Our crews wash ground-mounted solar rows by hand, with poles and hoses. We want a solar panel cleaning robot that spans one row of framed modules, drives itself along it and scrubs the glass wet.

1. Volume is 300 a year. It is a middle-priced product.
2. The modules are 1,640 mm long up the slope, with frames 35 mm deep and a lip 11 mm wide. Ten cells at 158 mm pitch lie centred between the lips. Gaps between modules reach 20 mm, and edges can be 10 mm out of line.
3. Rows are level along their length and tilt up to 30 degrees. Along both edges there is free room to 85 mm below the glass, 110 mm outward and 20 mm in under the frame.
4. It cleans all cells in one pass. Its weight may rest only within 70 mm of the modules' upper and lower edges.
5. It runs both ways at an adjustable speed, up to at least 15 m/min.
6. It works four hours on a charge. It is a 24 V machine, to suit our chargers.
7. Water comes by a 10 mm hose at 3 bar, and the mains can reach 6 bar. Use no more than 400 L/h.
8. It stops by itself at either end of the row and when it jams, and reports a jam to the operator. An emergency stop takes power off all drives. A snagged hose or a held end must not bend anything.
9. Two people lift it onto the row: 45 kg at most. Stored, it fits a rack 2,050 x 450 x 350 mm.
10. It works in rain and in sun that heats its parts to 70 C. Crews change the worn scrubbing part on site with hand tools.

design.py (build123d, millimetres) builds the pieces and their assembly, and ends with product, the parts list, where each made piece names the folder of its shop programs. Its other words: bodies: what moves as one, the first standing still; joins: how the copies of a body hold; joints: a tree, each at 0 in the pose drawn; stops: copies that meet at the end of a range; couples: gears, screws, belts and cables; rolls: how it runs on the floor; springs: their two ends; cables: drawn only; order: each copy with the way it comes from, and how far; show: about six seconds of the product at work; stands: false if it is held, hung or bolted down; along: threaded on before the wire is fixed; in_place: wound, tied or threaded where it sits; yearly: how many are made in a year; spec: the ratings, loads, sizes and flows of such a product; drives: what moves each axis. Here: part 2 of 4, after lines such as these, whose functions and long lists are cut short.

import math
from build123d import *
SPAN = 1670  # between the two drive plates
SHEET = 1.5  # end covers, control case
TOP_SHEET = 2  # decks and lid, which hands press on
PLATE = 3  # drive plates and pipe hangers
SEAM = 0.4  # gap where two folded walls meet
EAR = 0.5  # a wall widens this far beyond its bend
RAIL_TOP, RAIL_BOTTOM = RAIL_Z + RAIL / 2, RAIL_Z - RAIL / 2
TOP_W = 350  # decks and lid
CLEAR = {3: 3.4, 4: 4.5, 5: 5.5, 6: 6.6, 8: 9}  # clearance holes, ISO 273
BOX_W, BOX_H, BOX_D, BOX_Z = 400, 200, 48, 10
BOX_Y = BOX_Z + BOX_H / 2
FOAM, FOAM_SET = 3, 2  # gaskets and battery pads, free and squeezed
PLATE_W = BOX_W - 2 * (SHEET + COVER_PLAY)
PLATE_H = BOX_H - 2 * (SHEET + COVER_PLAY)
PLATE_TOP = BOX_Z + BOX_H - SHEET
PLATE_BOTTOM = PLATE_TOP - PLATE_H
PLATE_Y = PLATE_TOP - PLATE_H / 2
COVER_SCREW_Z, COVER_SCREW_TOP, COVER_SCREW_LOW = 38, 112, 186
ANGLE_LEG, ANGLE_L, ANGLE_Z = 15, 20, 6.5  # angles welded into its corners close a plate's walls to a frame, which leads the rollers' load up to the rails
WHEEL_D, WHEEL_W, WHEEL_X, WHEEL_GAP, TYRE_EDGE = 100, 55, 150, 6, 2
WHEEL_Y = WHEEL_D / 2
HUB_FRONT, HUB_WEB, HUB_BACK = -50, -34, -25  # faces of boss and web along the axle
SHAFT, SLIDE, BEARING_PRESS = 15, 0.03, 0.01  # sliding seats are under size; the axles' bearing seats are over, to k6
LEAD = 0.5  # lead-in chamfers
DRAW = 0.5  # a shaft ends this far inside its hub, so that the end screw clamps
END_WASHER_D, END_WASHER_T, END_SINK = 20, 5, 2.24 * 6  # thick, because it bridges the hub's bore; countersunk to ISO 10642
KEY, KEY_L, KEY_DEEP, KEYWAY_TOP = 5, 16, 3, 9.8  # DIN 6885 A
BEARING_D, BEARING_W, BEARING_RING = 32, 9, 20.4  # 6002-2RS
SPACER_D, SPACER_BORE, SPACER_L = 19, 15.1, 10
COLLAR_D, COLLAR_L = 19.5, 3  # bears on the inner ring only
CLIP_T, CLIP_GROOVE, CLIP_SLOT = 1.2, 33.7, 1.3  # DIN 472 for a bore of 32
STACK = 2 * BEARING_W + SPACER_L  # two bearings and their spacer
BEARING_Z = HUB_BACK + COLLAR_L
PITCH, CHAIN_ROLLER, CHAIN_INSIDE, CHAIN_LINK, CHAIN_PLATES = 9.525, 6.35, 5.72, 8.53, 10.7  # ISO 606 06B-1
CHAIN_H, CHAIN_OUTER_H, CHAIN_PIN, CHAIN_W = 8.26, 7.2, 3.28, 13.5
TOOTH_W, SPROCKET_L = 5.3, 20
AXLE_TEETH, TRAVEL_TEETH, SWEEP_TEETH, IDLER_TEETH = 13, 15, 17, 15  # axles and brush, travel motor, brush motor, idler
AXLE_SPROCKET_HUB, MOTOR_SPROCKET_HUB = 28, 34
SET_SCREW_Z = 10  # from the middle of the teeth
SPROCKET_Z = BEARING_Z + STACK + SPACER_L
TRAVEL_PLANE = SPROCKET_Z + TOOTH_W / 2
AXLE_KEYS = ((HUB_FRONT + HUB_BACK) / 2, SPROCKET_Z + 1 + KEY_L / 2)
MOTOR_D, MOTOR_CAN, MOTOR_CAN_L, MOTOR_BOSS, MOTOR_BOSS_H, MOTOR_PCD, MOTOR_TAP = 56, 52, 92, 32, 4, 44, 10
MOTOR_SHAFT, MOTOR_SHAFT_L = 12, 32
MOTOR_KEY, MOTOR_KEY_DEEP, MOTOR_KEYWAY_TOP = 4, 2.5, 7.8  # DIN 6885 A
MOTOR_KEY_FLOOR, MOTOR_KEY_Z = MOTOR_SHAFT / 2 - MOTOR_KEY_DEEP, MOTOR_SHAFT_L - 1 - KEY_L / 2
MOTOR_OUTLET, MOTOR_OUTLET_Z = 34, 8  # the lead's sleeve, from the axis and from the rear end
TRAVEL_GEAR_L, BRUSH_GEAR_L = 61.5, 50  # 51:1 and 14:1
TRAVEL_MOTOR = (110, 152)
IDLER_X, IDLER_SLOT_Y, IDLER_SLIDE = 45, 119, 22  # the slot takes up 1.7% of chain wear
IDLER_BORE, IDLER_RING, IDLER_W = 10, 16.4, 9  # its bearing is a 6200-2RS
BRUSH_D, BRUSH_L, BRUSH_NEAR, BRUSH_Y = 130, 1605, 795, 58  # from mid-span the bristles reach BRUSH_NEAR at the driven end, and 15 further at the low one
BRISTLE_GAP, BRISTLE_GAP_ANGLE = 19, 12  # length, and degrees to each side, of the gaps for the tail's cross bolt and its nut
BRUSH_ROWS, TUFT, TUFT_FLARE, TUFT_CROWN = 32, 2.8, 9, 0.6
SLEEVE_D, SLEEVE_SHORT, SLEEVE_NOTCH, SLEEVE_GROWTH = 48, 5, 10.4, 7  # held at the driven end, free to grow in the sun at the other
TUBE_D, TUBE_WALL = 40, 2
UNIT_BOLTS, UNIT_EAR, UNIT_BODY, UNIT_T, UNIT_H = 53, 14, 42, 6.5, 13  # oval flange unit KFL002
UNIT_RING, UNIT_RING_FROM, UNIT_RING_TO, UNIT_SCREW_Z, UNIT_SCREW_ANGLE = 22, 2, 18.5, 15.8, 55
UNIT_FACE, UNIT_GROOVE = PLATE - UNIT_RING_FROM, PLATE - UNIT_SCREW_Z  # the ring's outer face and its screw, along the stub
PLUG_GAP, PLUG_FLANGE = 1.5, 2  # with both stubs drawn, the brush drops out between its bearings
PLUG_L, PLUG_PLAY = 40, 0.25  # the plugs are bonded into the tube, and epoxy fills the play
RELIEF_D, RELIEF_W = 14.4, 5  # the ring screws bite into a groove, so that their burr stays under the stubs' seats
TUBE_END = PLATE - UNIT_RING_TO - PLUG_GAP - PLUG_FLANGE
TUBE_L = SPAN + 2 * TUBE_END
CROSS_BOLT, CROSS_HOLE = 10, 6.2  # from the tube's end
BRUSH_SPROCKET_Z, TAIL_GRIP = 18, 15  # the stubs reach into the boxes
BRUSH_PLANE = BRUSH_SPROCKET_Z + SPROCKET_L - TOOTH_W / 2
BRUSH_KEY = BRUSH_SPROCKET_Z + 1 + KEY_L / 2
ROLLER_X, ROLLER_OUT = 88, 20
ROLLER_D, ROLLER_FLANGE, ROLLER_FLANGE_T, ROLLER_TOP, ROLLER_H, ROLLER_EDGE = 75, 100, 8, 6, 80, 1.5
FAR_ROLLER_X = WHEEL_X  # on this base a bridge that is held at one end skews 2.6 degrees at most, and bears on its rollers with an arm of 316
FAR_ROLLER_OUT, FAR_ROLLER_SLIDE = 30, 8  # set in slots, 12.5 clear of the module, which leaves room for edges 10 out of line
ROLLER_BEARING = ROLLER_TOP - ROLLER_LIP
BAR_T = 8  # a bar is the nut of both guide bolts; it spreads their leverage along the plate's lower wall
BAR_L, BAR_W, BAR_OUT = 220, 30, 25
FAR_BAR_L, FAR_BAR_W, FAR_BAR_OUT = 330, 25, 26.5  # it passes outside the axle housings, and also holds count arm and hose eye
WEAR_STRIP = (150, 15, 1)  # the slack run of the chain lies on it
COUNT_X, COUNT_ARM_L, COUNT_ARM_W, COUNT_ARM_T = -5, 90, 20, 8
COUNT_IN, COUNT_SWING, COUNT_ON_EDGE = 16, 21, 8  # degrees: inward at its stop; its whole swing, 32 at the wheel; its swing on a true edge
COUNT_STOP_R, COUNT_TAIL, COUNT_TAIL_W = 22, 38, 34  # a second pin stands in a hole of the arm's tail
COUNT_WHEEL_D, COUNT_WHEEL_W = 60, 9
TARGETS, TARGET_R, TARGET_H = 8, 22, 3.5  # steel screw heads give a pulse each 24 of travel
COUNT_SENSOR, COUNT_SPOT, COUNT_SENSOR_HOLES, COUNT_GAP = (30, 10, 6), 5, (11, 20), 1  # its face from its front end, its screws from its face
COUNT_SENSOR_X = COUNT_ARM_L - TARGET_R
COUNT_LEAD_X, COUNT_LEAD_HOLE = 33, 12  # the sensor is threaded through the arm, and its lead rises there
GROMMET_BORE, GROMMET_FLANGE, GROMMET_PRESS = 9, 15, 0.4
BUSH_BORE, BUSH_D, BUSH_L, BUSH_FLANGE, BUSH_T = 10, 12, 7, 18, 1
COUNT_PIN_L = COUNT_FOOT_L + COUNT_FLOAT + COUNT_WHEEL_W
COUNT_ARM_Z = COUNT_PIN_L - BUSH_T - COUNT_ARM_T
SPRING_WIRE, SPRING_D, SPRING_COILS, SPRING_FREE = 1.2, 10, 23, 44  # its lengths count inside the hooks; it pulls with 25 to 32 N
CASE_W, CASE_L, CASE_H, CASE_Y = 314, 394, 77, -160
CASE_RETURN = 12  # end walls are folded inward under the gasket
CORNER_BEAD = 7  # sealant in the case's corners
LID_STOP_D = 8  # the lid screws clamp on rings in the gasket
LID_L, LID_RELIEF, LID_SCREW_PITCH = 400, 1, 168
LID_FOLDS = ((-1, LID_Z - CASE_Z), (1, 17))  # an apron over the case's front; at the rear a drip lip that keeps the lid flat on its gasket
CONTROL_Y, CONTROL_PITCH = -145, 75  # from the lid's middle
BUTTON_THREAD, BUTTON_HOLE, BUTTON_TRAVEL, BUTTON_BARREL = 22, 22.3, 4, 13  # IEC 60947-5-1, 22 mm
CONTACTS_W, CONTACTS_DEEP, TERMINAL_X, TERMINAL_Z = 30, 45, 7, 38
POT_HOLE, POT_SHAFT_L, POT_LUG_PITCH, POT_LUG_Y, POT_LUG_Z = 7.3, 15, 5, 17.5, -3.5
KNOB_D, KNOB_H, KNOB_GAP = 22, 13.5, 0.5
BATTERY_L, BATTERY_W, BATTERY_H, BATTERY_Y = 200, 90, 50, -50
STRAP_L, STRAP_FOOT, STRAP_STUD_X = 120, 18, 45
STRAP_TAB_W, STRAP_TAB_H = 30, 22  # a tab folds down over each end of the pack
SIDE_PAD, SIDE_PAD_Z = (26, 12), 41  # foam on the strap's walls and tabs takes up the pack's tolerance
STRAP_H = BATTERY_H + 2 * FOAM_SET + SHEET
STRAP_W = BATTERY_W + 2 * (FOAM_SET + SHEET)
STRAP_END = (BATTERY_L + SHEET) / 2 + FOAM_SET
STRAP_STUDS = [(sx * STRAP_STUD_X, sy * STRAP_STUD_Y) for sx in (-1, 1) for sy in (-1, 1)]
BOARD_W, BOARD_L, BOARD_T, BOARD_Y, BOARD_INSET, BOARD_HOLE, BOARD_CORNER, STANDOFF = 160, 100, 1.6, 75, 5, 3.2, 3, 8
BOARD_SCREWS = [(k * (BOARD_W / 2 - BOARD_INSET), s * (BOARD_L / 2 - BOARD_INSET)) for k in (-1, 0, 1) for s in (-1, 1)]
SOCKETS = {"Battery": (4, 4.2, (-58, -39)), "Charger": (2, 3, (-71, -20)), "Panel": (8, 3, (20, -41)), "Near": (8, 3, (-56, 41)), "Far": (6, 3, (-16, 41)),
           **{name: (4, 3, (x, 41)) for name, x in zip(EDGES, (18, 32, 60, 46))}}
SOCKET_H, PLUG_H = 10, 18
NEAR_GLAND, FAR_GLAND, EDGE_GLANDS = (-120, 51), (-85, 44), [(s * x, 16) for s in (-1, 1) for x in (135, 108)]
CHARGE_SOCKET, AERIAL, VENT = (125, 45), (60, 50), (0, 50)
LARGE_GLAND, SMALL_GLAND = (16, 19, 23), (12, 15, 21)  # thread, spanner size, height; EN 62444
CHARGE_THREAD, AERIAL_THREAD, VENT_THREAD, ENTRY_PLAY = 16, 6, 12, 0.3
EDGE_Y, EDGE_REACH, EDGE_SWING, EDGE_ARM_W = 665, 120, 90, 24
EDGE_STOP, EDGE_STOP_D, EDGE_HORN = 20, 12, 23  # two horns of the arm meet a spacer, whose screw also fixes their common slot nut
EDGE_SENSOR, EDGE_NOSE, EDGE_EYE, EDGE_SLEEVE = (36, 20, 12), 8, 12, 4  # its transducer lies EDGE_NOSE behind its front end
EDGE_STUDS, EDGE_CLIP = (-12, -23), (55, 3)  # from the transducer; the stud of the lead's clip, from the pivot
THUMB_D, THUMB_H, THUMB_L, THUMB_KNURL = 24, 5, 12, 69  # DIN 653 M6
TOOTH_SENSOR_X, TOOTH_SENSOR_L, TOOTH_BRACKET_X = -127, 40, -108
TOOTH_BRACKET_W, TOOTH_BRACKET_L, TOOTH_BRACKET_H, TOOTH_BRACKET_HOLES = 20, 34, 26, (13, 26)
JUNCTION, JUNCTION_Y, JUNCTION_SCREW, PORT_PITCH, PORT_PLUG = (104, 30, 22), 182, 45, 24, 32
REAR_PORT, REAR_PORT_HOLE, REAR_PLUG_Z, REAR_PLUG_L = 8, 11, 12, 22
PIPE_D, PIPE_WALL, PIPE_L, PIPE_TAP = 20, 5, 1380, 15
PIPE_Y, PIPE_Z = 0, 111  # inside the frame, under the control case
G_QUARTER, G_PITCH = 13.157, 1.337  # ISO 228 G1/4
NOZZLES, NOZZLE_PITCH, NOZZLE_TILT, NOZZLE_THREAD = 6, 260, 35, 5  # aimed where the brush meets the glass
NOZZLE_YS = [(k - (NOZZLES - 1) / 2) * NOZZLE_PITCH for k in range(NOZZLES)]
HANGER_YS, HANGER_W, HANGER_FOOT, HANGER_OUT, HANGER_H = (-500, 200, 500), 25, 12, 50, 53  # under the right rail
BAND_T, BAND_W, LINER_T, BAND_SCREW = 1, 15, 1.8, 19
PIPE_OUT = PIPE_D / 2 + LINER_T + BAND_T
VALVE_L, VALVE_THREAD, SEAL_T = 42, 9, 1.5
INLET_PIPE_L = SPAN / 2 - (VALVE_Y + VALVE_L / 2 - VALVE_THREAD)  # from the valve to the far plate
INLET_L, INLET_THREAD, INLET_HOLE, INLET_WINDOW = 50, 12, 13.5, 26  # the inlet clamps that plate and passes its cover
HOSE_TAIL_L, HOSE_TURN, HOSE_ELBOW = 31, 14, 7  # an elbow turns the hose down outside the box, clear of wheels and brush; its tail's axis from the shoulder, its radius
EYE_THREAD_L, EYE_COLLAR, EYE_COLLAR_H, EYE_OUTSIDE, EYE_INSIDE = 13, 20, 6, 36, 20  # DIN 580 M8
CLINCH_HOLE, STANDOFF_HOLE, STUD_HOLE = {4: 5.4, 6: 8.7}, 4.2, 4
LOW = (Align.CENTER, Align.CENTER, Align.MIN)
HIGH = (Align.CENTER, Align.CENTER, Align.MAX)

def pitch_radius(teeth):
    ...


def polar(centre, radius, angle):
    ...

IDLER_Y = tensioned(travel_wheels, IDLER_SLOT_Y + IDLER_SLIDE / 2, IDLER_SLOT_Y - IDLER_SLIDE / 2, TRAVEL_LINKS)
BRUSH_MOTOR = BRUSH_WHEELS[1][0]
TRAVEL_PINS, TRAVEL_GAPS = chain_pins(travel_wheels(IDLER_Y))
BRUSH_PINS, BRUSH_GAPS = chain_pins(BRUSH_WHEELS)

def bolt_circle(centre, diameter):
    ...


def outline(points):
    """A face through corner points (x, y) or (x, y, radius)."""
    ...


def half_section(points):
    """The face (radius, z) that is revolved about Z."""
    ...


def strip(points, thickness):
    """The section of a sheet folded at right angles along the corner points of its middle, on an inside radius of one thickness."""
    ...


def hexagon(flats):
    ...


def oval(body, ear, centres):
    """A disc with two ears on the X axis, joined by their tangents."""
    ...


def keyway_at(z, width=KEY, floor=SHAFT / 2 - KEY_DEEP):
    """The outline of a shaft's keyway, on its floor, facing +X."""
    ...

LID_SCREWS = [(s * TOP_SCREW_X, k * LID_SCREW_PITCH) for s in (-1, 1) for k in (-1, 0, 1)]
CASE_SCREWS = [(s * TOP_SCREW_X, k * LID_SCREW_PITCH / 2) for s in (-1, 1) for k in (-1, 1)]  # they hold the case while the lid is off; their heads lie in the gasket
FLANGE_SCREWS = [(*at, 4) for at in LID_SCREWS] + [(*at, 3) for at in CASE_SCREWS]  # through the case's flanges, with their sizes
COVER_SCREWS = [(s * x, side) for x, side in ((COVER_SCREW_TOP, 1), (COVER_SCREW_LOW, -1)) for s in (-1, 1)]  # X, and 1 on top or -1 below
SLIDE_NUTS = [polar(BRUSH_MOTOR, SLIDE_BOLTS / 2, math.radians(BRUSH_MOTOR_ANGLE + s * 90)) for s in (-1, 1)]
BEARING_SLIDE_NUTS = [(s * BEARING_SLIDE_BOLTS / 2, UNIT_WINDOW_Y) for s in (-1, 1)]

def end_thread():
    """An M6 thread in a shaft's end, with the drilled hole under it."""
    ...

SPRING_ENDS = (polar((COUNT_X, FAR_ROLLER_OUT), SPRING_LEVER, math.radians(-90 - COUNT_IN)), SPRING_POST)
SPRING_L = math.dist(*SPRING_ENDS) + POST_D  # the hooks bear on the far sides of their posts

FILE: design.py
def flanged_bush(inside, outside, across, length):
    """The flange stands on z = 0."""
    bore, body, flange, end = inside / 2, outside / 2, across / 2, BUSH_T - length
    with BuildPart() as bush:
        revolve(half_section([(bore, end), (body - LEAD, end), (body, end + LEAD), (body, 0), (flange, 0), (flange, BUSH_T), (bore, BUSH_T)]), Axis.Z)
    return bush.part


def make_count_bush():
    return flanged_bush(BUSH_BORE, BUSH_D, BUSH_FLANGE, BUSH_L)


def make_lead_grommet():
    return flanged_bush(GROMMET_BORE, COUNT_LEAD_HOLE + GROMMET_PRESS, GROMMET_FLANGE, COUNT_ARM_T + BUSH_T)


def make_count_sensor():
    """Its face lies over the origin and looks along +Z; the lead leaves toward -X."""
    with BuildPart() as sensor:
        with Locations((COUNT_SPOT - COUNT_SENSOR[0] / 2, 0)):
            Box(*COUNT_SENSOR, align=LOW)
        fillet(sensor.edges().filter_by(Axis.Z), 1.5)
        with Locations(*[(-x, 0) for x in COUNT_SENSOR_HOLES]):
            Hole(3.2 / 2)
    return sensor.part


def make_count_spring():
    return make_ring(SPRING_D - 2 * SPRING_WIRE, SPRING_D, SPRING_L)


# ================================================================ brush
CROSS_BOLTS = [s * (TUBE_L / 2 - CROSS_BOLT) for s in (1, -1)]


def make_brush_tube():
    with BuildPart() as tube:
        Cylinder(TUBE_D / 2, TUBE_L)
        Hole(TUBE_D / 2 - TUBE_WALL)
        with Locations(*[Location((0, 0, z), (0, 90, 0)) for z in CROSS_BOLTS]):
            Hole(CROSS_HOLE / 2)
    return tube.part


PLUG_END = TUBE_END - PLUG_L
STUB_FROM, DRIVE_STUB_TO = PLUG_END + 1, BRUSH_SPROCKET_Z + SPROCKET_L - DRAW
STUB_HOLE = Location((0, 0, TUBE_END - CROSS_BOLT), (0, 90, 0))


def make_brush_plug():
    bore, seat, flange, face = SHAFT / 2, (TUBE_D - PLUG_PLAY) / 2 - TUBE_WALL, TUBE_D / 2, TUBE_END + PLUG_FLANGE
    with BuildPart() as plug:
        revolve(half_section([(bore, PLUG_END), (seat - 2 * LEAD, PLUG_END), (seat, PLUG_END + 2 * LEAD), (seat, TUBE_END), (flange, TUBE_END), (flange, face),
                              (bore + 2 * LEAD, face), (bore, face - 2 * LEAD)]), Axis.Z)
        with Locations(STUB_HOLE):
            Hole(CROSS_HOLE / 2)
    return plug.part


def stub(end, collar=()):
    """The thread in its outer end also takes the puller."""
    shaft, groove = (SHAFT - SLIDE) / 2, RELIEF_D / 2
    inner, outer = [UNIT_GROOVE + s * RELIEF_W / 2 for s in (-1, 1)]
    with BuildPart() as pin:
        revolve(half_section([(0, STUB_FROM), (shaft - 2 * LEAD, STUB_FROM), (shaft, STUB_FROM + 2 * LEAD), (shaft, inner), (groove, inner), (groove, outer), (shaft, outer),
                              *collar, (shaft, end - LEAD), (shaft - LEAD, end), (0, end)]), Axis.Z)
        with Locations(STUB_HOLE):
            Hole(CROSS_HOLE / 2)
        with Locations((0, 0, end)):
            add(end_thread(), mode=Mode.SUBTRACT)
    return pin.part


def make_drive_stub():
    """Its collar bears on the flange unit's ring, and the sprocket is clamped against it."""
    shaft, collar = (SHAFT - SLIDE) / 2, COLLAR_D / 2
    with BuildPart() as driven:
        add(stub(DRIVE_STUB_TO, [(shaft, UNIT_FACE), (collar, UNIT_FACE), (collar, BRUSH_SPROCKET_Z), (shaft, BRUSH_SPROCKET_Z)]))
        extrude(keyway_at(BRUSH_KEY), amount=KEY, mode=Mode.SUBTRACT)
    return driven.part


def make_tail_stub():
    return stub(TAIL_GRIP)


def make_brush_sleeve():
    """Heads and nuts of the cross bolts stand on the tube, in openings that turn the sleeve and hold the nuts."""
    driven, tail = CROSS_BOLTS
    with BuildPart() as sleeve:
        with Locations((0, 0, SLEEVE_SHORT / 2)):
            Cylinder(SLEEVE_D / 2, TUBE_L - SLEEVE_SHORT)
        Hole(TUBE_D / 2 + 0.1)
        with BuildSketch(Plane.YZ):
            with Locations((0, driven)):
                Circle(SLEEVE_NOTCH / 2)
            with Locations((0, tail)):
                SlotCenterToCenter(2 * SLEEVE_GROWTH + 4, SLEEVE_NOTCH, rotation=90)
        extrude(amount=SLEEVE_D, both=True, mode=Mode.SUBTRACT)
        with BuildSketch(Plane.YZ):
            with Locations((0, driven)):
                SlotCenterToCenter(4, SLEEVE_NOTCH, rotation=90)
        extrude(amount=-SLEEVE_D, mode=Mode.SUBTRACT)
    return sleeve.part


def make_bristles():
    """The rows stand apart at their roots and close up at the tips. At the tail two rows stop short over the cross bolt's head, and two over its nut."""
    tip, step, tail = BRUSH_D / 2, math.tau / BRUSH_ROWS, BRUSH_NEAR - BRUSH_L
    gap = [(r, r * math.tan(math.radians(BRISTLE_GAP_ANGLE))) for r in (SLEEVE_D / 3, BRUSH_D)]
    flank = [(r, r * step / 2 - TUFT / 2) for r in (SLEEVE_D / 2 - 1, tip - TUFT_FLARE)]
    with BuildPart() as bristles:
        with BuildSketch(Plane.XY.offset(tail)):
            with BuildLine():
                for k in range(BRUSH_ROWS):
                    ThreePointArc(*[polar((0, 0), r, (k + part) * step) for r, part in ((tip - TUFT_CROWN, 0), (tip, 0.5), (tip - TUFT_CROWN, 1))])
            make_face()
            with PolarLocations(0, BRUSH_ROWS):
                Polygon(*[(x, -y) for x, y in flank], (tip - TUFT, 0), *flank[::-1], align=None, mode=Mode.SUBTRACT)
            Circle(SLEEVE_D / 2, mode=Mode.SUBTRACT)
        extrude(amount=BRUSH_L)
        with BuildSketch(Plane.XY.offset(tail)):
            with PolarLocations(0, 2):
                Polygon(*[(x, -y) for x, y in gap], *gap[::-1], align=None)
        extrude(amount=BRISTLE_GAP, mode=Mode.SUBTRACT)
    return bristles.part


def make_flange_unit_housing():
    with BuildPart() as housing:
        extrude(oval(UNIT_BODY, UNIT_EAR, UNIT_BOLTS), amount=UNIT_T)
        Cylinder(UNIT_BODY / 2 - 1, UNIT_H, align=LOW)
        fillet(housing.edges().group_by(Axis.Z)[-1], 2)
        Hole(UNIT_RING / 2 + 0.1)
        with GridLocations(UNIT_BOLTS, 0, 2, 1):
            Hole(7 / 2)
    return housing.part


def make_flange_unit_ring():
    with BuildPart() as ring:
        with Locations((0, 0, UNIT_RING_FROM)):
            Cylinder(UNIT_RING / 2, UNIT_RING_TO - UNIT_RING_FROM, align=LOW)
        Hole(SHAFT / 2)
        with Locations(Location((0, 0, UNIT_SCREW_Z), (0, 90, 0))):
            Cylinder(4 / 2, UNIT_RING, align=LOW, mode=Mode.SUBTRACT)
    return ring.part


# ================================================================ motors, sprockets, chains
def gear_motor(gear_l):
    """Gearbox face on z = 0, the can toward -Z, the lead's sleeve toward +X."""
    end = -gear_l - MOTOR_CAN_L
    with BuildPart() as case:
        Cylinder(MOTOR_D / 2, gear_l, align=HIGH)
        chamfer(case.edges().filter_by(GeomType.CIRCLE), 0.4)
        Cylinder(MOTOR_CAN / 2, -end, align=HIGH)
        fillet(case.edges().group_by(Axis.Z)[0], 2)
        Cylinder(MOTOR_BOSS / 2, MOTOR_BOSS_H, align=LOW)
        with Locations(Location((0, 0, end + MOTOR_OUTLET_Z), (0, 90, 0))):
            Cylinder(4.5, MOTOR_OUTLET, align=LOW)
        with Locations(*bolt_circle((0, 0), MOTOR_PCD)):
            Cylinder(5 / 2, MOTOR_TAP, align=HIGH, mode=Mode.SUBTRACT)
        Cylinder(MOTOR_SHAFT / 2 + 0.1, 2 * MOTOR_TAP, mode=Mode.SUBTRACT)
    return case.part


def make_travel_motor():
    return gear_motor(TRAVEL_GEAR_L)


def make_brush_motor():
    return gear_motor(BRUSH_GEAR_L)


def make_motor_shaft():
    with BuildPart() as shaft:
        with Locations((0, 0, MOTOR_SHAFT_L)):
            Cylinder(MOTOR_SHAFT / 2, MOTOR_SHAFT_L + MOTOR_TAP, align=HIGH)
        chamfer(shaft.edges().group_by(Axis.Z)[-1], 0.4)
        extrude(keyway_at(MOTOR_KEY_Z, MOTOR_KEY, MOTOR_KEY_FLOOR), amount=MOTOR_KEY, mode=Mode.SUBTRACT)
    return shaft.part


def toothed_disc(teeth):
    """The outline of an ISO 606 sprocket, with a gap toward +X."""
    seat, flank, spread = 0.505 * CHAIN_ROLLER, 0.12 * CHAIN_ROLLER * (teeth + 2), math.radians(60 - 45 / teeth)
    middle = (pitch_radius(teeth), 0)
    centre = polar(middle, seat + flank, math.pi - spread)
    side = [polar(centre, flank, -spread + turn / flank) for turn in (0, 2.5, 5)]
    with BuildSketch() as gap:
        with BuildLine():
            ThreePointArc(side[0], (middle[0] - seat, 0), (side[0][0], -side[0][1]))
            ThreePointArc(*side)
            ThreePointArc(*[(x, -y) for x, y in side])
            Polyline(side[-1], (middle[0] + CHAIN_ROLLER, 0), (side[-1][0], -side[-1][1]))
        make_face()
    with BuildSketch() as disc:
        Circle(pitch_radius(teeth) + 0.3 * CHAIN_ROLLER)
        with PolarLocations(0, teeth):
            add(gap.sketch, mode=Mode.SUBTRACT)
    return disc.sketch


def sprocket(teeth, hub, bore):
    """Teeth about z = 0, the hub toward +Z."""
    with BuildPart() as wheel:
        extrude(toothed_disc(teeth), amount=TOOTH_W / 2, both=True)
        Cylinder(hub / 2, SPROCKET_L - TOOTH_W / 2, align=LOW)
        chamfer(wheel.edges().group_by(Axis.Z)[-1], LEAD)
        Hole(bore / 2)
    return wheel.part


def make_axle_sprocket():
    with BuildPart() as wheel:
        add(sprocket(AXLE_TEETH, AXLE_SPROCKET_HUB, SHAFT))
        with Locations((KEYWAY_TOP / 2, 0, 0)):
            Box(KEYWAY_TOP, KEY, 2 * SPROCKET_L, mode=Mode.SUBTRACT)
    return wheel.part


def motor_sprocket(teeth):
    """The key drives it; the set screw bears on the key."""
    with BuildPart() as wheel:
        add(sprocket(teeth, MOTOR_SPROCKET_HUB, MOTOR_SHAFT + SLIDE))
        with Locations((MOTOR_KEYWAY_TOP / 2, 0, 0)):
            Box(MOTOR_KEYWAY_TOP, MOTOR_KEY, 2 * SPROCKET_L, mode=Mode.SUBTRACT)
        with Locations(Location((0, 0, SET_SCREW_Z), (0, 90, 0))):
            Cylinder(5 / 2, MOTOR_SPROCKET_HUB, align=LOW, mode=Mode.SUBTRACT)
    return wheel.part


def make_travel_sprocket():
    return motor_sprocket(TRAVEL_TEETH)


def make_brush_motor_sprocket():
    return motor_sprocket(SWEEP_TEETH)


def make_idler():
    with BuildPart() as idler:
        extrude(toothed_disc(IDLER_TEETH), amount=TOOTH_W / 2, both=True)
        Cylinder(15, IDLER_W)
        Hole(IDLER_RING / 2 + 0.1)
    return idler.part


def chain(pins):
    links = [Location(((p[0] + q[0]) / 2, (p[1] + q[1]) / 2), math.degrees(math.atan2(q[1] - p[1], q[0] - p[0]))) for p, q in zip(pins, pins[1:] + pins[:1])]
    with BuildPart() as loop:
        for places, high, inside, outside in ((links[::2], CHAIN_H, CHAIN_INSIDE, CHAIN_LINK), (links[1::2], CHAIN_OUTER_H, CHAIN_LINK, CHAIN_PLATES)):
            with BuildSketch(Plane.XY.offset(inside / 2), Plane.XY.offset(-outside / 2)):
                with Locations(*places):
                    SlotCenterToCenter(PITCH, high)
            extrude(amount=(outside - inside) / 2)
        for diameter, length in ((CHAIN_ROLLER, CHAIN_INSIDE), (CHAIN_PIN, CHAIN_W)):
            with Locations(*pins):
                Cylinder(diameter / 2, length)
    return loop.part


def make_travel_chain():
    return chain(TRAVEL_PINS)


def make_brush_chain():
    return chain(BRUSH_PINS)


# ================================================================ control box
REAR_ENTRIES = [(NEAR_GLAND, LARGE_GLAND[0]), (FAR_GLAND, LARGE_GLAND[0]), *[(at, SMALL_GLAND[0]) for at in EDGE_GLANDS],
                (CHARGE_SOCKET, CHARGE_THREAD), (AERIAL, AERIAL_THREAD), (VENT, VENT_THREAD)]
CASE_END_W = CASE_W - 2 * (SHEET + SEAM)
FLOOR_HOLES = [((x, BOARD_Y + y), STANDOFF_HOLE) for x, y in BOARD_SCREWS] + [((x, BATTERY_Y + y), STUD_HOLE) for x, y in STRAP_STUDS]


def make_control_case():
    bend, top = 2 * SHEET, CASE_H - SHEET / 2
    side, end, wall = (CASE_W - SHEET) / 2, (CASE_L - SHEET) / 2, CASE_H / 2
    with BuildPart() as case:
        extrude(Plane.XZ * strip([(-side, wall), (-side, SHEET / 2), (side, SHEET / 2), (side, wall)], SHEET), amount=CASE_L / 2 - bend, both=True)
        extrude(Plane.YZ * strip([(-end, wall), (-end, SHEET / 2), (end, SHEET / 2), (end, wall)], SHEET), amount=CASE_W / 2 - bend, both=True)
        for s in (-1, 1):  # the side walls hang on the rails; the end walls turn inward
            extrude(Plane.XZ * strip([(s * side, bend + EAR), (s * side, top), (s * TOP_W / 2, top)], SHEET), amount=CASE_L / 2, both=True)
            extrude(Plane.YZ * strip([(s * end, bend + EAR), (s * end, top), (s * (CASE_L / 2 - CASE_RETURN), top)], SHEET), amount=CASE_END_W / 2, both=True)
        for x, y, size in FLANGE_SCREWS:
            with Locations((x, y, CASE_H)):
                Cylinder(CLEAR[size] / 2, SHEET, align=HIGH, mode=Mode.SUBTRACT)
        for at, d in FLOOR_HOLES:
            with Locations(at):
                Cylinder(d / 2, SHEET, align=LOW, mode=Mode.SUBTRACT)
        for (x, z), thread in REAR_ENTRIES:
            with Locations(Location((x, CASE_L / 2, z), (90, 0, 0))):
                Cylinder((thread + ENTRY_PLAY) / 2, 2 * SHEET, mode=Mode.SUBTRACT)
    return case.part


def corner_seal(s):
    """Sealant that fills seam and bend relief of a rear corner, and the notch under the gasket."""
    x, y, top = CASE_W / 2 - 1, CASE_L / 2 - 1, CASE_H - SHEET + 0.1
    with BuildPart() as bead:
        extrude(Plane.XY.offset(1) * outline([(s * x, y), (s * (x - CORNER_BEAD), y), (s * x, y - CORNER_BEAD)][::s]), amount=top - 1)
        with Locations((s * (CASE_W / 2 - SHEET / 2), (CASE_L - CASE_RETURN) / 2 - SHEET, CASE_H)):
            Box(3 * SHEET, CASE_RETURN - 2 * SHEET, SHEET, align=HIGH)
        add(make_control_case(), mode=Mode.SUBTRACT)
    return bead.part


def make_corner_seal():
    return corner_seal(1)


def make_mirrored_corner_seal():
    return corner_seal(-1)


def lid_top():
    """The lid's flat top, notched where its apron and its drip lip fold down."""
    with BuildSketch() as top:
        RectangleRounded(TOP_W, LID_L, 2)
        with GridLocations(0, LID_L, 1, 2):
            Rectangle(CASE_W + 2 * TOP_SHEET, 2 * (2 * TOP_SHEET + LID_RELIEF), mode=Mode.SUBTRACT)
        Rectangle(CASE_W, LID_L - 4 * TOP_SHEET)
        with Locations(*LID_SCREWS):
            Circle(CLEAR[4] / 2, mode=Mode.SUBTRACT)
        with Locations((-CONTROL_PITCH, CONTROL_Y), (0, CONTROL_Y)):
            Circle(BUTTON_HOLE / 2, mode=Mode.SUBTRACT)
        with Locations((CONTROL_PITCH, CONTROL_Y)):
            Circle(POT_HOLE / 2, mode=Mode.SUBTRACT)
    return top.sketch


def make_lid():
    end, top = (LID_L - TOP_SHEET) / 2, TOP_SHEET / 2
    with BuildPart() as lid:
        extrude(lid_top(), amount=TOP_SHEET)
        for s, drop in LID_FOLDS:
            extrude(Plane.YZ * strip([(s * (end - 3 * TOP_SHEET), top), (s * end, top), (s * end, -drop)], TOP_SHEET), amount=CASE_W / 2, both=True)
    return lid.part


def make_lid_gasket():
    with BuildPart() as gasket:
        with BuildSketch():
            RectangleRounded(TOP_W - 2, CASE_L - 4, 2)
            RectangleRounded(CASE_END_W, CASE_L - 2 * CASE_RETURN, 4, mode=Mode.SUBTRACT)
            with Locations(*LID_SCREWS, *CASE_SCREWS):
                Circle(LID_STOP_D / 2 - 0.1, mode=Mode.SUBTRACT)
        extrude(amount=FOAM)
    return gasket.part


def make_battery_strap():
    side, foot, top, end = (STRAP_W - SHEET) / 2, STRAP_W / 2 + STRAP_FOOT, STRAP_H - SHEET / 2, STRAP_END
    with BuildPart() as strap:
        half = [(side, top), (side, SHEET / 2), (foot, SHEET / 2)]
        extrude(Plane.YZ * strip([(-y, z) for y, z in half[::-1]] + half, SHEET), amount=STRAP_L / 2, both=True)
        extrude(Plane.XZ * strip([(-end, STRAP_H - STRAP_TAB_H), (-end, top), (end, top), (end, STRAP_H - STRAP_TAB_H)], SHEET), amount=STRAP_TAB_W / 2, both=True)
        with Locations(*STRAP_STUDS):
            Hole(CLEAR[5] / 2)
    return strap.part


def make_battery_pad():
    with BuildPart() as pad:
        with BuildSketch():
            RectangleRounded(STRAP_L, BATTERY_W - 10, 5)
        extrude(amount=FOAM)
    return pad.part


def make_side_pad():
    with BuildPart() as pad:
        with BuildSketch():
            RectangleRounded(*SIDE_PAD, 2)
        extrude(amount=FOAM)
    return pad.part


def make_battery():
    with BuildPart() as pack:
        Box(BATTERY_L, BATTERY_W, BATTERY_H, align=LOW)
        fillet(pack.edges(), 4)
        with Locations(Location((0, 0, BATTERY_H / 2), (0, -90, 0))):
            Cylinder(5, BATTERY_L / 2 + 4, align=LOW)  # the lead's sleeve
    return pack.part


def make_controller_board():
    with BuildPart() as board:
        with BuildSketch():
            RectangleRounded(BOARD_W, BOARD_L, BOARD_CORNER)
            with Locations(*BOARD_SCREWS):
                Circle(BOARD_HOLE / 2, mode=Mode.SUBTRACT)
        extrude(amount=BOARD_T)
    return board.part

def plug_size(name):
    ways, pitch, _ = SOCKETS[name]
    return pitch * ways / 2 + 0.8, 2 * pitch + 0.4


def make_socket(name):
    """An upright two-row header with a keyed mouth and a catch for the plug's latch."""
    long, wide = plug_size(name)
    with BuildPart() as header:
        Box(long + 2, wide + 2, SOCKET_H, align=LOW)
        with Locations((0, wide / 2 + 1.5, SOCKET_H - 3)):
            Box(2, 1, 2)
        with BuildSketch(Plane.XY.offset(3)) as mouth:
            Rectangle(long + 0.2, wide + 0.2)
            chamfer(mouth.vertices().group_by(Axis.Y)[0], 1)
        extrude(amount=SOCKET_H, mode=Mode.SUBTRACT)
    return header.part


def make_plug(name):
    long, wide = plug_size(name)
    with BuildPart() as plug:
        with BuildSketch(Plane.XY.offset(3)) as nose:
            Rectangle(long, wide)
            chamfer(nose.vertices().group_by(Axis.Y)[0], 1)
        extrude(amount=SOCKET_H - 3)
        with Locations((0, 0, SOCKET_H)):
            Box(long + 1, wide + 1, PLUG_H - SOCKET_H, align=LOW)
            with Locations((0, wide / 2 + 1.5, 0.5)):
                Box(3.4, 3, 6, align=LOW)  # latch
    return plug.part


def make_gland(thread, flats, height, cable):
    """The seat on z = 0, the dome nut toward +Z."""
    with BuildPart() as gland:
        extrude(hexagon(flats), amount=5)
        extrude(Plane.XY.offset(6.5) * hexagon(flats), amount=0.65 * height - 6.5)
        revolve(half_section([(0, -8), (thread / 2, -8), (thread / 2, 7), (0.48 * flats, 7), (0.48 * flats, height, 0.25 * flats), (0, height)]), Axis.Z)
        Hole(cable / 2 + 0.1)
    return gland.part


def make_panel_nut(thread, flats, height):
    with BuildPart() as nut:
        extrude(hexagon(flats), amount=height)
        Hole(thread / 2)
    return nut.part


def make_charge_socket():
    """Its contacts are sunk in the insert, out of a finger's reach."""
    with BuildPart() as socket:
        revolve(half_section([(0, -15), (CHARGE_THREAD / 2, -15), (CHARGE_THREAD / 2, 0), (10, 0), (10, 4, 0.5), (6, 4), (6, -5), (0, -5)]), Axis.Z)
        with Locations((0, 0, -15)), GridLocations(3.9, 3.9, 2, 2):
            Cylinder(0.7, 4, align=HIGH)
    return socket.part


def make_aerial():
    with BuildPart() as aerial:
        revolve(half_section([(0, -9), (AERIAL_THREAD / 2, -9), (AERIAL_THREAD / 2, 0), (5.5, 0), (5.5, 8), (4.5, 10), (4, 32, 3), (0, 32)]), Axis.Z)
    return aerial.part


def make_vent():
    """A membrane under its cap passes air and vapour, but no water."""
    with BuildPart() as vent:
        extrude(hexagon(17), amount=3)
        revolve(half_section([(0, -8), (VENT_THREAD / 2, -8), (VENT_THREAD / 2, 3), (8, 3), (8, 8, 1.5), (0, 8)]), Axis.Z)
        with Locations((0, 0, 3)):
            Cylinder(3.5, 11, align=HIGH, mode=Mode.SUBTRACT)
    return vent.part


def make_stop_collar():
    with BuildPart() as collar:
        revolve(half_section([(0, -BUTTON_BARREL), (BUTTON_THREAD / 2, -BUTTON_BARREL), (BUTTON_THREAD / 2, 0), (14, 0), (14, 14, 1), (0, 14)]), Axis.Z)
    return collar.part


def make_stop_head():
    ceiling = 14 + BUTTON_TRAVEL
    with BuildPart() as head:
        revolve(half_section([(14.15, 4.5), (15.5, 4.5), (15.5, ceiling, 1.5), (20, ceiling + 2, 1.5), (20, 25, 1.5), (10, 26), (0, 26), (0, ceiling), (14.15, ceiling)]), Axis.Z)
    return head.part


def make_power_barrel():
    with BuildPart() as barrel:
        revolve(half_section([(0, -BUTTON_BARREL), (BUTTON_THREAD / 2, -BUTTON_BARREL), (BUTTON_THREAD / 2, 0), (15.2, 0), (15.2, 4, 0.8), (11.4, 4), (11.4, 1), (0, 1)]), Axis.Z)
    return barrel.part


def make_power_bezel():
    with BuildPart() as bezel:
        revolve(half_section([(11.4, 4), (14.8, 4), (14.8, 11, 2.2), (11.4, 11)]), Axis.Z)
    return bezel.part


def make_power_button():
    with BuildPart() as button:
        revolve(half_section([(0, 1 + BUTTON_TRAVEL), (11.25, 1 + BUTTON_TRAVEL), (11.25, 11, 0.8), (0, 11)]), Axis.Z)
    return button.part


def make_button_nut():
    with BuildPart() as nut:
        with BuildSketch():
            Circle(14.5)
            with PolarLocations(14.5, 12):
                Circle(1, mode=Mode.SUBTRACT)
            Circle(BUTTON_THREAD / 2, mode=Mode.SUBTRACT)
        extrude(amount=5)
    return nut.part


def make_contact_block():
    with BuildPart() as block:
        with BuildSketch(Plane.XY.offset(4 - BUTTON_BARREL)):
            RectangleRounded(CONTACTS_W, CONTACTS_W, 2)
        extrude(amount=BUTTON_BARREL - 4 - CONTACTS_DEEP)
        with Locations((0, 0, -BUTTON_BARREL)):
            Cylinder(BUTTON_THREAD / 2 + 0.05, 4, align=LOW, mode=Mode.SUBTRACT)  # it clips on the barrel
        for x in (-TERMINAL_X, TERMINAL_X):
            with Locations((x, CONTACTS_W / 2, -TERMINAL_Z)):
                Box(4.5, 8, 4.5, mode=Mode.SUBTRACT)  # wire entry
            with Locations((x, CONTACTS_W / 2 - 6, -CONTACTS_DEEP)):
                Cylinder(3, 4, mode=Mode.SUBTRACT)  # terminal screw
    return block.part


def make_potentiometer():
    """The front plate lies on z = 0, behind the lid."""
    with BuildPart() as body:
        Cylinder(8.25, 8.5, align=HIGH)
        Cylinder(7 / 2, 7, align=LOW)
        with Locations((0, 6, POT_LUG_Z + 1)):
            Box(14, 12, 1.5)
        with Locations(*[(k * POT_LUG_PITCH, POT_LUG_Y / 2, POT_LUG_Z) for k in (-1, 0, 1)]):
            Box(2.2, POT_LUG_Y, 0.6)
        with Locations((0, 0, -1.5)):
            Cylinder(3.06, 10, align=LOW, mode=Mode.SUBTRACT)
    return body.part


def make_potentiometer_shaft():
    with BuildPart() as shaft:
        with Locations((0, 0, -1.5)):
            Cylinder(3, POT_SHAFT_L + 1.5, align=LOW)
        chamfer(shaft.edges().group_by(Axis.Z)[-1], LEAD)
    return shaft.part


def make_knob():
    floor = POT_SHAFT_L - TOP_SHEET - KNOB_GAP
    with BuildPart() as knob:
        revolve(half_section([(9, 0), (KNOB_D / 2 - 1, 0), (KNOB_D / 2, KNOB_H, 1), (0, KNOB_H), (0, floor), (3, floor), (3, 5.5), (9, 5.5)]), Axis.Z)
        with BuildSketch(Plane.XY.offset(6)):
            with PolarLocations(KNOB_D / 2 + 1.2, 10):
                Circle(2.2)
        extrude(amount=KNOB_H, mode=Mode.SUBTRACT)
    return knob.part


# ================================================================ sensors and plugs
def make_edge_bracket():
    """A flat arm that turns about the origin, from +X toward +Y. Turned over, it serves the other hand."""
    side, tip, stop = EDGE_ARM_W / 2, EDGE_REACH + EDGE_NOSE, EDGE_STOP_D / 2
    with BuildPart() as arm:
        with BuildSketch():
            add(outline([(tip, -side, 3), (tip, side, 3), (side, side, 2), (side, EDGE_HORN, 2), (stop, EDGE_HORN, 2), (stop, side, 2), (-side, side, side - 1),
                         (-side, -stop, 2), (-EDGE_HORN, -stop, 2), (-EDGE_HORN, -side, 2)]))
            Circle(CLEAR[6] / 2, mode=Mode.SUBTRACT)
            with Locations(*[(EDGE_REACH + x, 0) for x in EDGE_STUDS]):
                Circle(3 / 2, mode=Mode.SUBTRACT)
            with Locations(EDGE_CLIP):
                Circle(STUD_HOLE / 2, mode=Mode.SUBTRACT)
        extrude(amount=PLATE / 2, both=True)
    return arm.part


def make_edge_sensor():
    """Its transducer lies over the origin and looks along +Z; the lead leaves toward -X."""
    long, _, high = EDGE_SENSOR
    with BuildPart() as sensor:
        with Locations((EDGE_NOSE - long / 2, 0)):
            Box(*EDGE_SENSOR, align=LOW)
        fillet(sensor.edges().filter_by(Axis.Z), 1.5)
        with Locations(Location((EDGE_NOSE - long, 0, high / 2), (0, -90, 0))):
            Cylinder(3, EDGE_SLEEVE, align=LOW)
        with Locations((0, 0, high)):
            Cylinder(EDGE_EYE / 2, 1, mode=Mode.SUBTRACT)
        with Locations(*[(x, 0) for x in EDGE_STUDS]):
            Hole(3.2 / 2)
    return sensor.part


def make_thumb_screw():
    with BuildPart() as screw:
        revolve(half_section(shank(6, THUMB_L) + [(THUMB_D / 2 - LEAD, 0), (THUMB_D / 2, LEAD), (THUMB_D / 2, THUMB_H - LEAD), (THUMB_D / 2 - LEAD, THUMB_H), (0, THUMB_H)]), Axis.Z)
        with BuildSketch():
            with PolarLocations(THUMB_D / 2, THUMB_KNURL):
                Rectangle(0.6, 0.6, rotation=45)
        extrude(amount=THUMB_H, mode=Mode.SUBTRACT)
    return screw.part


TOOTH_SENSOR_Z = TRAVEL_PLANE - PLATE
TOOTH_SENSOR_HOLE = 8.4


def make_tooth_bracket():
    with BuildPart() as bracket:
        extrude(Plane.XZ * strip([(SHEET / 2, TOOTH_BRACKET_H), (SHEET / 2, SHEET / 2), (TOOTH_BRACKET_L, SHEET / 2)], SHEET), amount=TOOTH_BRACKET_W / 2, both=True)
        with Locations(*[(x, 0) for x in TOOTH_BRACKET_HOLES]):
            Hole(CLEAR[3] / 2)
        with Locations(Location((0, 0, TOOTH_SENSOR_Z), (0, 90, 0))):
            Hole(TOOTH_SENSOR_HOLE / 2)
    return bracket.part


def make_tooth_sensor():
    with BuildPart() as sensor:
        revolve(half_section([(0, 0), (3.5, 0), (4, 0.5), (4, TOOTH_SENSOR_L - 5), (2.6, TOOTH_SENSOR_L), (0, TOOTH_SENSOR_L)]), Axis.Z)
    return sensor.part


def make_junction():
    """A potted block with three M12 sockets in front and one M8 socket that passes through the plate."""
    with BuildPart() as block:
        with BuildSketch():
            RectangleRounded(*JUNCTION[:2], 4)
        extrude(amount=JUNCTION[2])
        Cylinder(REAR_PORT / 2, PLATE + 5, align=HIGH)
        with Locations(*[(k * PORT_PITCH, 0, JUNCTION[2]) for k in (-1, 0, 1)]):
            Cylinder(12 / 2, 8, align=HIGH, mode=Mode.SUBTRACT)
        with GridLocations(2 * JUNCTION_SCREW, 0, 2, 1):
            Hole(CLEAR[3] / 2)
    return block.part


def make_round_plug():
    with BuildPart() as plug:
        revolve(half_section([(0, -8), (6, -8), (6, 0), (7.5, 0), (7.5, 9), (6.5, 9), (6.5, PORT_PLUG - 10), (4.5, PORT_PLUG), (0, PORT_PLUG)]), Axis.Z)
    return plug.part


def make_port_cap():
    with BuildPart() as cap:
        revolve(half_section([(0, -6), (6, -6), (6, 0), (7.5, 0), (7.5, 5, 1), (0, 5)]), Axis.Z)
    return cap.part


def make_angle_plug():
    with BuildPart() as plug:
        with Locations((0, 0, PLATE + 0.5)):
            Cylinder(5.5, REAR_PLUG_Z + 1.5, align=LOW)
        with Locations(Location((0, 0, REAR_PLUG_Z), (90, 0, 0))):
            Cylinder(3.8, REAR_PLUG_L, align=LOW)
        Cylinder(REAR_PORT / 2, PLATE + 5, align=LOW, mode=Mode.SUBTRACT)
    return plug.part


# ================================================================ water
def water_pipe(length):
    """Along Z, tapped at both ends."""
    with BuildPart() as pipe:
        Cylinder(PIPE_D / 2, length)
        Hole(PIPE_D / 2 - PIPE_WALL)
        with Locations((0, 0, length / 2), Location((0, 0, -length / 2), (180, 0, 0))):
            Cylinder(G_QUARTER / 2, PIPE_TAP, align=HIGH, mode=Mode.SUBTRACT)
    return pipe.part


def make_inlet_pipe():
    return water_pipe(INLET_PIPE_L)


def make_spray_pipe():
    """The nozzles point toward +X."""
    with BuildPart() as pipe:
        add(water_pipe(PIPE_L))
        with Locations(*[Location((0, 0, z), (0, 90, 0)) for z in NOZZLE_YS]):
            Cylinder(NOZZLE_THREAD / 2, PIPE_D, align=LOW, mode=Mode.SUBTRACT)
    return pipe.part


HANGER_NUT_Z = PIPE_Z + BAND_SCREW - RAIL_BOTTOM


def make_pipe_hanger():
    """The origin lies on the rail's underside, in the middle of its groove."""
    with BuildPart() as hanger:
        leg = PLATE / 2 - HANGER_OUT
        extrude(Plane.XZ * strip([(HANGER_FOOT, -PLATE / 2), (leg, -PLATE / 2), (leg, -HANGER_H)], PLATE), amount=HANGER_W / 2, both=True)
        Hole(CLEAR[6] / 2)
        with Locations(Location((0, 0, HANGER_NUT_Z), (0, 90, 0))):
            Hole(CLINCH_HOLE[6] / 2)
    return hanger.part


def make_nozzle():
    with BuildPart() as nozzle:
        extrude(hexagon(8), amount=4)
        revolve(half_section([(0, -PIPE_WALL), (NOZZLE_THREAD / 2, -PIPE_WALL), (NOZZLE_THREAD / 2, 4), (3.5, 4), (3.5, 9, 1.5), (0, 9)]), Axis.Z)
        Cylinder(1.25, 13, mode=Mode.SUBTRACT)
        Hole(0.82 / 2)
        extrude(Plane.YZ * outline([(0, 7), (0.8, 9.5), (-0.8, 9.5)]), amount=5, both=True, mode=Mode.SUBTRACT)  # the notch that spreads the fan
    return nozzle.part


def make_pipe_plug():
    with BuildPart() as plug:
        revolve(half_section([(0, -12), (G_QUARTER / 2 - 1, -12), (G_QUARTER / 2, -11), (G_QUARTER / 2, 0), (9, 0), (9, 3, 0.5), (0, 3)]), Axis.Z)
        extrude(Plane.XY.offset(3) * hexagon(6), amount=-7, mode=Mode.SUBTRACT)
    return plug.part


def make_valve_body():
    """Along X, the stem toward +Z."""
    with BuildPart() as body:
        extrude(Plane.YZ * hexagon(20), amount=VALVE_L / 2 - VALVE_THREAD, both=True)
        Cylinder(5, 16.5, align=LOW)
        with Locations(Rotation(0, 90, 0)):
            Cylinder(G_QUARTER / 2, VALVE_L)
            Hole(8 / 2)
        Sphere(6.65, mode=Mode.SUBTRACT)
        Cylinder(2.6, 20, align=LOW, mode=Mode.SUBTRACT)
    return body.part


def make_valve_handle():
    with BuildPart() as handle:
        Sphere(6.5)
        Cylinder(2.5, 18, align=LOW)
        with Locations(Rotation(0, 90, 0)):
            Cylinder(8 / 2, VALVE_L, mode=Mode.SUBTRACT)
        with BuildSketch(Plane.XY.offset(17)):
            Circle(5)
            SlotOverall(24, 5.5)
        extrude(amount=10)
    return handle.part


def make_inlet():
    """The shoulder on z = 0, the female end toward +Z."""
    with BuildPart() as inlet:
        extrude(hexagon(19), amount=INLET_L)
        Cylinder(G_QUARTER / 2, INLET_THREAD, align=HIGH)
        chamfer(inlet.edges().group_by(Axis.Z)[0], 0.8)
        Hole(8 / 2)
        with Locations((0, 0, INLET_L)):
            Cylinder(G_QUARTER / 2, INLET_THREAD, align=HIGH, mode=Mode.SUBTRACT)
    return inlet.part


def make_hose_eye():
    wire = (EYE_OUTSIDE - EYE_INSIDE) / 2
    with BuildPart() as eye:
        revolve(half_section(shank(8, EYE_THREAD_L) + [(EYE_COLLAR / 2, 0), (EYE_COLLAR / 2, EYE_COLLAR_H / 2), (wire / 4, EYE_COLLAR_H), (0, EYE_COLLAR_H)]), Axis.Z)
        with Locations(Location((0, 0, EYE_OUTSIDE / 2 + 0.2), (90, 0, 0))):
            Torus((EYE_OUTSIDE - wire) / 2, wire / 2)
    return eye.part


def make_hose_tail():
    """An elbow: the shoulder on z = 0, the tail toward -Y."""
    barbs = [p for k in range(4) for p in ((5.6, 11 + 5 * k), (4.9, 16 + 5 * k))]
    end = HOSE_TURN + HOSE_ELBOW
    with BuildPart() as tail:
        revolve(half_section([(0, 0), (4.9, 0), (4.9, 11), *barbs, (0, HOSE_TAIL_L)]), Axis.Z)
    with BuildPart() as elbow:
        revolve(half_section([(0, -8), (G_QUARTER / 2, -8), (G_QUARTER / 2, 3), (HOSE_ELBOW, 3), (HOSE_ELBOW, end, 2), (0, end)]), Axis.Z)
        extrude(hexagon(17), amount=6)
        with Locations(Location((0, 0, HOSE_TURN), (90, 0, 0))):
            add(tail.part)
            Cylinder(7.5 / 2, HOSE_TAIL_L, align=LOW, mode=Mode.SUBTRACT)
        with Locations((0, 0, -8)):
            Cylinder(7.5 / 2, HOSE_TURN + 11, align=LOW, mode=Mode.SUBTRACT)
    return elbow.part


def make_clip_band():
    """The legs lie on z = 0, the pipe runs along Y, the screw stands at +X."""
    with BuildPart() as band:
        with BuildSketch(Plane.XZ):
            with Locations((0, PIPE_OUT)):
                Circle(PIPE_OUT)
            Rectangle(BAND_SCREW + BAND_W / 2, 2 * BAND_T, align=Align.MIN)
            with Locations((0, PIPE_OUT)):
                Circle(PIPE_OUT - BAND_T, mode=Mode.SUBTRACT)
        extrude(amount=BAND_W / 2, both=True)
        fillet(band.edges().filter_by(Axis.Z).group_by(Axis.X)[-1], 0.4 * BAND_W)
        with Locations((BAND_SCREW, 0)):
            Hole(6.4 / 2)
    return band.part


def make_clip_liner():
    with BuildPart() as liner:
        with BuildSketch(Plane.XZ):
            with Locations((0, PIPE_OUT)):
                Circle(PIPE_OUT - BAND_T)
                Circle(PIPE_D / 2 - 0.3, mode=Mode.SUBTRACT)
        extrude(amount=BAND_W / 2, both=True)
    return liner.part


# ================================================================ standard parts
def shank(d, length):
    tip = min(0.12 * d, 0.6)
    return [(0, -length), (d / 2 - tip, -length), (d / 2, tip - length), (d / 2, 0)]


def make_cap_screw(d, length):
    head, key = {3: (5.5, 2.5), 4: (7, 3), 5: (8.5, 4), 6: (10, 5), 8: (13, 6)}[d]
    with BuildPart() as screw:
        revolve(half_section(shank(d, length) + [(head / 2, 0), (head / 2, 0.9 * d), (head / 2 - 0.1 * d, d), (0, d)]), Axis.Z)
        extrude(Plane.XY.offset(d) * hexagon(key), amount=-0.55 * d, mode=Mode.SUBTRACT)
    return screw.part


def make_button_screw(d, length):
    head, key = {3: (5.7, 2), 4: (7.6, 2.5), 5: (9.5, 3), 6: (10.5, 4), 8: (14, 5)}[d]
    high = 0.55 * d
    with BuildPart() as screw:
        with BuildSketch(Plane.XZ):
            with BuildLine():
                Polyline((0.62 * key, high), (0, high), *shank(d, length), (head / 2, 0), (head / 2, 0.15 * high))
                RadiusArc((head / 2, 0.15 * high), (0.62 * key, high), -0.55 * head)
            make_face()
        revolve(axis=Axis.Z)
        extrude(Plane.XY.offset(high) * hexagon(key), amount=-0.6 * high, mode=Mode.SUBTRACT)
    return screw.part


def make_end_screw():
    """Countersunk, the top of its head on z = 0."""
    with BuildPart() as screw:
        revolve(half_section(shank(6, 16)[:-1] + [(3, 3 - END_SINK / 2), (END_SINK / 2, 0), (0, 0)]), Axis.Z)
        extrude(hexagon(4), amount=-2.2, mode=Mode.SUBTRACT)
    return screw.part


def make_target():
    """A hexagon bolt M5 x 8."""
    with BuildPart() as bolt:
        revolve(half_section(shank(5, 8) + [(0, 0)]), Axis.Z)
        extrude(hexagon(8), amount=TARGET_H)
    return bolt.part


def make_set_screw(d, length):
    with BuildPart() as screw:
        revolve(half_section(shank(d, length) + [(0, 0)]), Axis.Z)
        extrude(hexagon(d / 2), amount=-0.45 * d, mode=Mode.SUBTRACT)
    return screw.part


def make_lock_nut(d):
    flats, high, over = {3: (5.5, 2.4, 4), 4: (7, 3.2, 5), 6: (10, 5.2, 7)}[d]
    with BuildPart() as nut:
        extrude(hexagon(flats), amount=high)
        revolve(half_section([(0, high), (0.47 * flats, high), (0.4 * flats, over), (0, over)]), Axis.Z)
        Hole(d / 2)
    return nut.part


def make_ring(bore, outside, thickness):
    """A washer, a seal or a bearing's ring, standing on z = 0."""
    with BuildPart() as ring:
        Cylinder(outside / 2, thickness, align=LOW)
        Hole(bore / 2)
    return ring.part


def make_outer_ring():
    with BuildPart() as ring:
        Cylinder(BEARING_D / 2, BEARING_W, align=LOW)
        chamfer(ring.edges().filter_by(GeomType.CIRCLE), 0.3)
        Hole(BEARING_RING / 2 + 0.2)
    return ring.part


def make_clinch_nut(d):
    neck, (body, high) = CLINCH_HOLE[d] / 2, {4: (7.9, 2), 6: (11, 4)}[d]
    with BuildPart() as nut:
        revolve(half_section([(d / 2, -0.9), (neck, -0.9), (neck, 0), (body / 2, 0), (body / 2, high), (d / 2, high)]), Axis.Z)
    return nut.part


def make_standoff():
    """Blind, so that the case's floor stays tight."""
    with BuildPart() as post:
        Cylinder(STANDOFF_HOLE / 2, STANDOFF, align=LOW)
        with Locations((0, 0, STANDOFF)):
            Cylinder(3 / 2, 4, align=HIGH, mode=Mode.SUBTRACT)
    return post.part


def make_stud(d, length):
    with BuildPart() as stud:
        Cylinder(d / 2, length, align=LOW)
        chamfer(stud.edges().group_by(Axis.Z)[-1], 0.12 * d)
    return stud.part


def make_key(size):
    with BuildPart() as key:
        with BuildSketch():
            SlotOverall(KEY_L, size)
        extrude(amount=size)
        chamfer(key.faces().filter_by(Axis.Z).edges(), 0.3)
    return key.part


def make_circlip():
    outer = CLIP_GROOVE / 2
    with BuildPart() as ring:
        with BuildSketch():
            Circle(outer)
            with Locations((0, -0.6)):
                Circle(outer - 2.6, mode=Mode.SUBTRACT)
            with Locations((-5.6, -13), (5.6, -13)):
                Circle(2.5)
                Circle(1.25, mode=Mode.SUBTRACT)  # for the pliers
            Rectangle(6.6, 2 * outer, align=(Align.CENTER, Align.MAX), mode=Mode.SUBTRACT)
        extrude(amount=CLIP_T)
    return ring.part


# ================================================================ places
def frame_at(origin, x_dir, z_dir):
    return Plane(origin, x_dir=x_dir, z_dir=z_dir).location


def turned(angle):
    return Rot(0, 0, angle)


def up(z):
    return Pos(0, 0, z)


def spot(place, x=0, y=0, z=0):
    return [round(v, 4) for v in (place * Pos(x, y, z)).position]


def way(place, x=0, y=0, z=0):
    return [round(v, 6) for v in (place * Pos(x, y, z)).position - place.position]


GLASS = up(ROLLER_H - ROLLER_TOP)  # all other places are given on it
FLIP = Rot(180, 0, 0)  # Z and Y reversed
RADIAL = Rot(0, 90, 0)  # Z along X
NEAR = frame_at((0, -SPAN / 2, 0), (1, 0, 0), (0, -1, 0))
FAR = frame_at((0, SPAN / 2, 0), (-1, 0, 0), (0, 1, 0))
ENDS = [NEAR, FAR]
HOUSINGS = [end * Pos(s * WHEEL_X, WHEEL_Y) for end in ENDS for s in (1, -1)]
AXLES = [at * turned(gap) for at, gap in zip(HOUSINGS, 2 * [TRAVEL_GAPS[0], TRAVEL_GAPS[3]])]
TRAVEL_MOTORS = [end * Pos(*TRAVEL_MOTOR) * turned(180) for end in ENDS]
TRAVEL_SHAFTS = [end * Pos(*TRAVEL_MOTOR) * turned(TRAVEL_GAPS[1] + 3 * 360 / TRAVEL_TEETH) for end in ENDS]
BRUSH_MOTOR_AT = NEAR * Pos(*BRUSH_MOTOR, PLATE)
SLIDE_CLAMPS = [NEAR * Pos(*at) for at in SLIDE_NUTS] + [end * Pos(*at) for end in ENDS for at in BEARING_SLIDE_NUTS]
SLIDE_SEATS = [at * up(2 * PLATE) for at in SLIDE_CLAMPS]
BRUSH_SHAFT = BRUSH_MOTOR_AT * turned(BRUSH_GAPS[1] - 2 * 360 / SWEEP_TEETH)
IDLERS = [end * Pos(IDLER_X, IDLER_Y) * turned(TRAVEL_GAPS[2]) for end in ENDS]
DRIVE_STUB = NEAR * Pos(0, BRUSH_Y) * turned(BRUSH_GAPS[0] + 2 * 360 / AXLE_TEETH)
BRUSH = DRIVE_STUB * up(-SPAN / 2)
TAIL_STUB = BRUSH * FLIP * up(SPAN / 2)
BEARING_SLIDES = [end * Pos(0, BRUSH_Y, PLATE) for end in ENDS]
UNITS = [at * FLIP for at in BEARING_SLIDES]
UNIT_RINGS = [at * turned(-UNIT_SCREW_ANGLE) for at in UNITS]
UNIT_EARS = [at * Pos(s * UNIT_BOLTS / 2, 0) for at in UNITS for s in (-1, 1)]
CROSS_BOLT_PLACES = [BRUSH * up(z) * RADIAL for z in CROSS_BOLTS]
ROLLERS = [Pos(s * x, y) for x, y in ((ROLLER_X, -SPAN / 2 - ROLLER_OUT), (FAR_ROLLER_X, SPAN / 2 + FAR_ROLLER_OUT)) for s in (-1, 1)]
STACKS = [at * up(BEARING_Z) for at in HOUSINGS] + [at * up(ROLLER_BEARING) * FLIP for at in ROLLERS]
BEARINGS = [at * up(z) for at in STACKS for z in (0, BEARING_W + SPACER_L)]
SPACERS = [at * up(z) for at in STACKS for z in (BEARING_W, STACK)]
KEYS = [at * Pos(SHAFT / 2 - KEY_DEEP, 0, z) * RADIAL for at, z in [(a, z) for a in AXLES for z in AXLE_KEYS] + [(DRIVE_STUB, BRUSH_KEY)]]
SHAFT_ENDS = [p for at in AXLES for p in (at * up(HUB_FRONT) * FLIP, at * up(SPROCKET_Z + SPROCKET_L))] + [DRIVE_STUB * up(BRUSH_SPROCKET_Z + SPROCKET_L)]
MOTOR_SPROCKETS = [at * up(TRAVEL_PLANE) for at in TRAVEL_SHAFTS] + [BRUSH_SHAFT * up(BRUSH_PLANE - PLATE) * FLIP]
MOTOR_KEYS = [at * Pos(MOTOR_KEY_FLOOR, 0, MOTOR_KEY_Z) * RADIAL for at in TRAVEL_SHAFTS + [BRUSH_SHAFT]]
SPROCKET_SCREWS = [at * up(SET_SCREW_Z) * RADIAL * up(MOTOR_KEY_FLOOR + MOTOR_KEY + 10) for at in MOTOR_SPROCKETS]
UNIT_SCREWS = [at * up(UNIT_SCREW_Z) * RADIAL * up(RELIEF_D / 2 + 4) for at in UNIT_RINGS]
ANGLES = [end * Pos(sx * (PLATE_W / 2 - PLATE), PLATE_Y + sy * (PLATE_H / 2 - PLATE), ANGLE_Z) * turned(90 * k)
          for end in ENDS for k, (sx, sy) in enumerate(((-1, -1), (1, -1), (1, 1), (-1, 1)))]
COVERS = [end * Pos(0, BOX_Y, BOX_D) * Rot(0, 180, 0) for end in ENDS]
COVER_SCREW_PLACES = [end * Pos(x, PLATE_TOP + SHEET, COVER_SCREW_Z) * Rot(-90, 0, 0) for end in ENDS for x, s in COVER_SCREWS if s > 0]
COVER_PEGS = [end * Pos(x, PLATE_BOTTOM, COVER_SCREW_Z) * Rot(90, 0, 0) for end in ENDS for x, s in COVER_SCREWS if s < 0]
COVER_NUTS = [end * Pos(x, PLATE_Y + s * (PLATE_H / 2 - PLATE), COVER_SCREW_Z) * Rot(90 * s, 0, 0) for end in ENDS for x, s in COVER_SCREWS]
GUIDE_BARS = [Pos(0, -SPAN / 2 - BAR_OUT, PLATE_BOTTOM + PLATE) * turned(180), Pos(0, SPAN / 2 + FAR_BAR_OUT, PLATE_BOTTOM + PLATE)]
WEAR_STRIPS = [at * Pos(0, y, BAR_T) for at, y in zip(GUIDE_BARS, (TRAVEL_PLANE - BAR_OUT, (WEAR_STRIP[1] - FAR_BAR_W) / 2))]
UNDER_FAR = FAR * Pos(0, PLATE_BOTTOM) * Rot(90, 0, 0)
COUNT_ARM = UNDER_FAR * Pos(COUNT_X, FAR_ROLLER_OUT, COUNT_ARM_Z) * turned(-COUNT_IN)
COUNT_FACE = COUNT_ARM * up(COUNT_ARM_T)
COUNT_PINS = [UNDER_FAR * Pos(x, FAR_ROLLER_OUT) for x in (COUNT_X, COUNT_X - COUNT_STOP_R)] + [COUNT_FACE * Pos(COUNT_ARM_L, 0)]
COUNT_WHEEL = COUNT_PINS[2] * up(COUNT_PIN_L - COUNT_WHEEL_W)
COUNT_SENSOR_AT = COUNT_FACE * Pos(COUNT_SENSOR_X, 0)
POSTS = [UNDER_FAR * Pos(*at) for at in SPRING_ENDS]
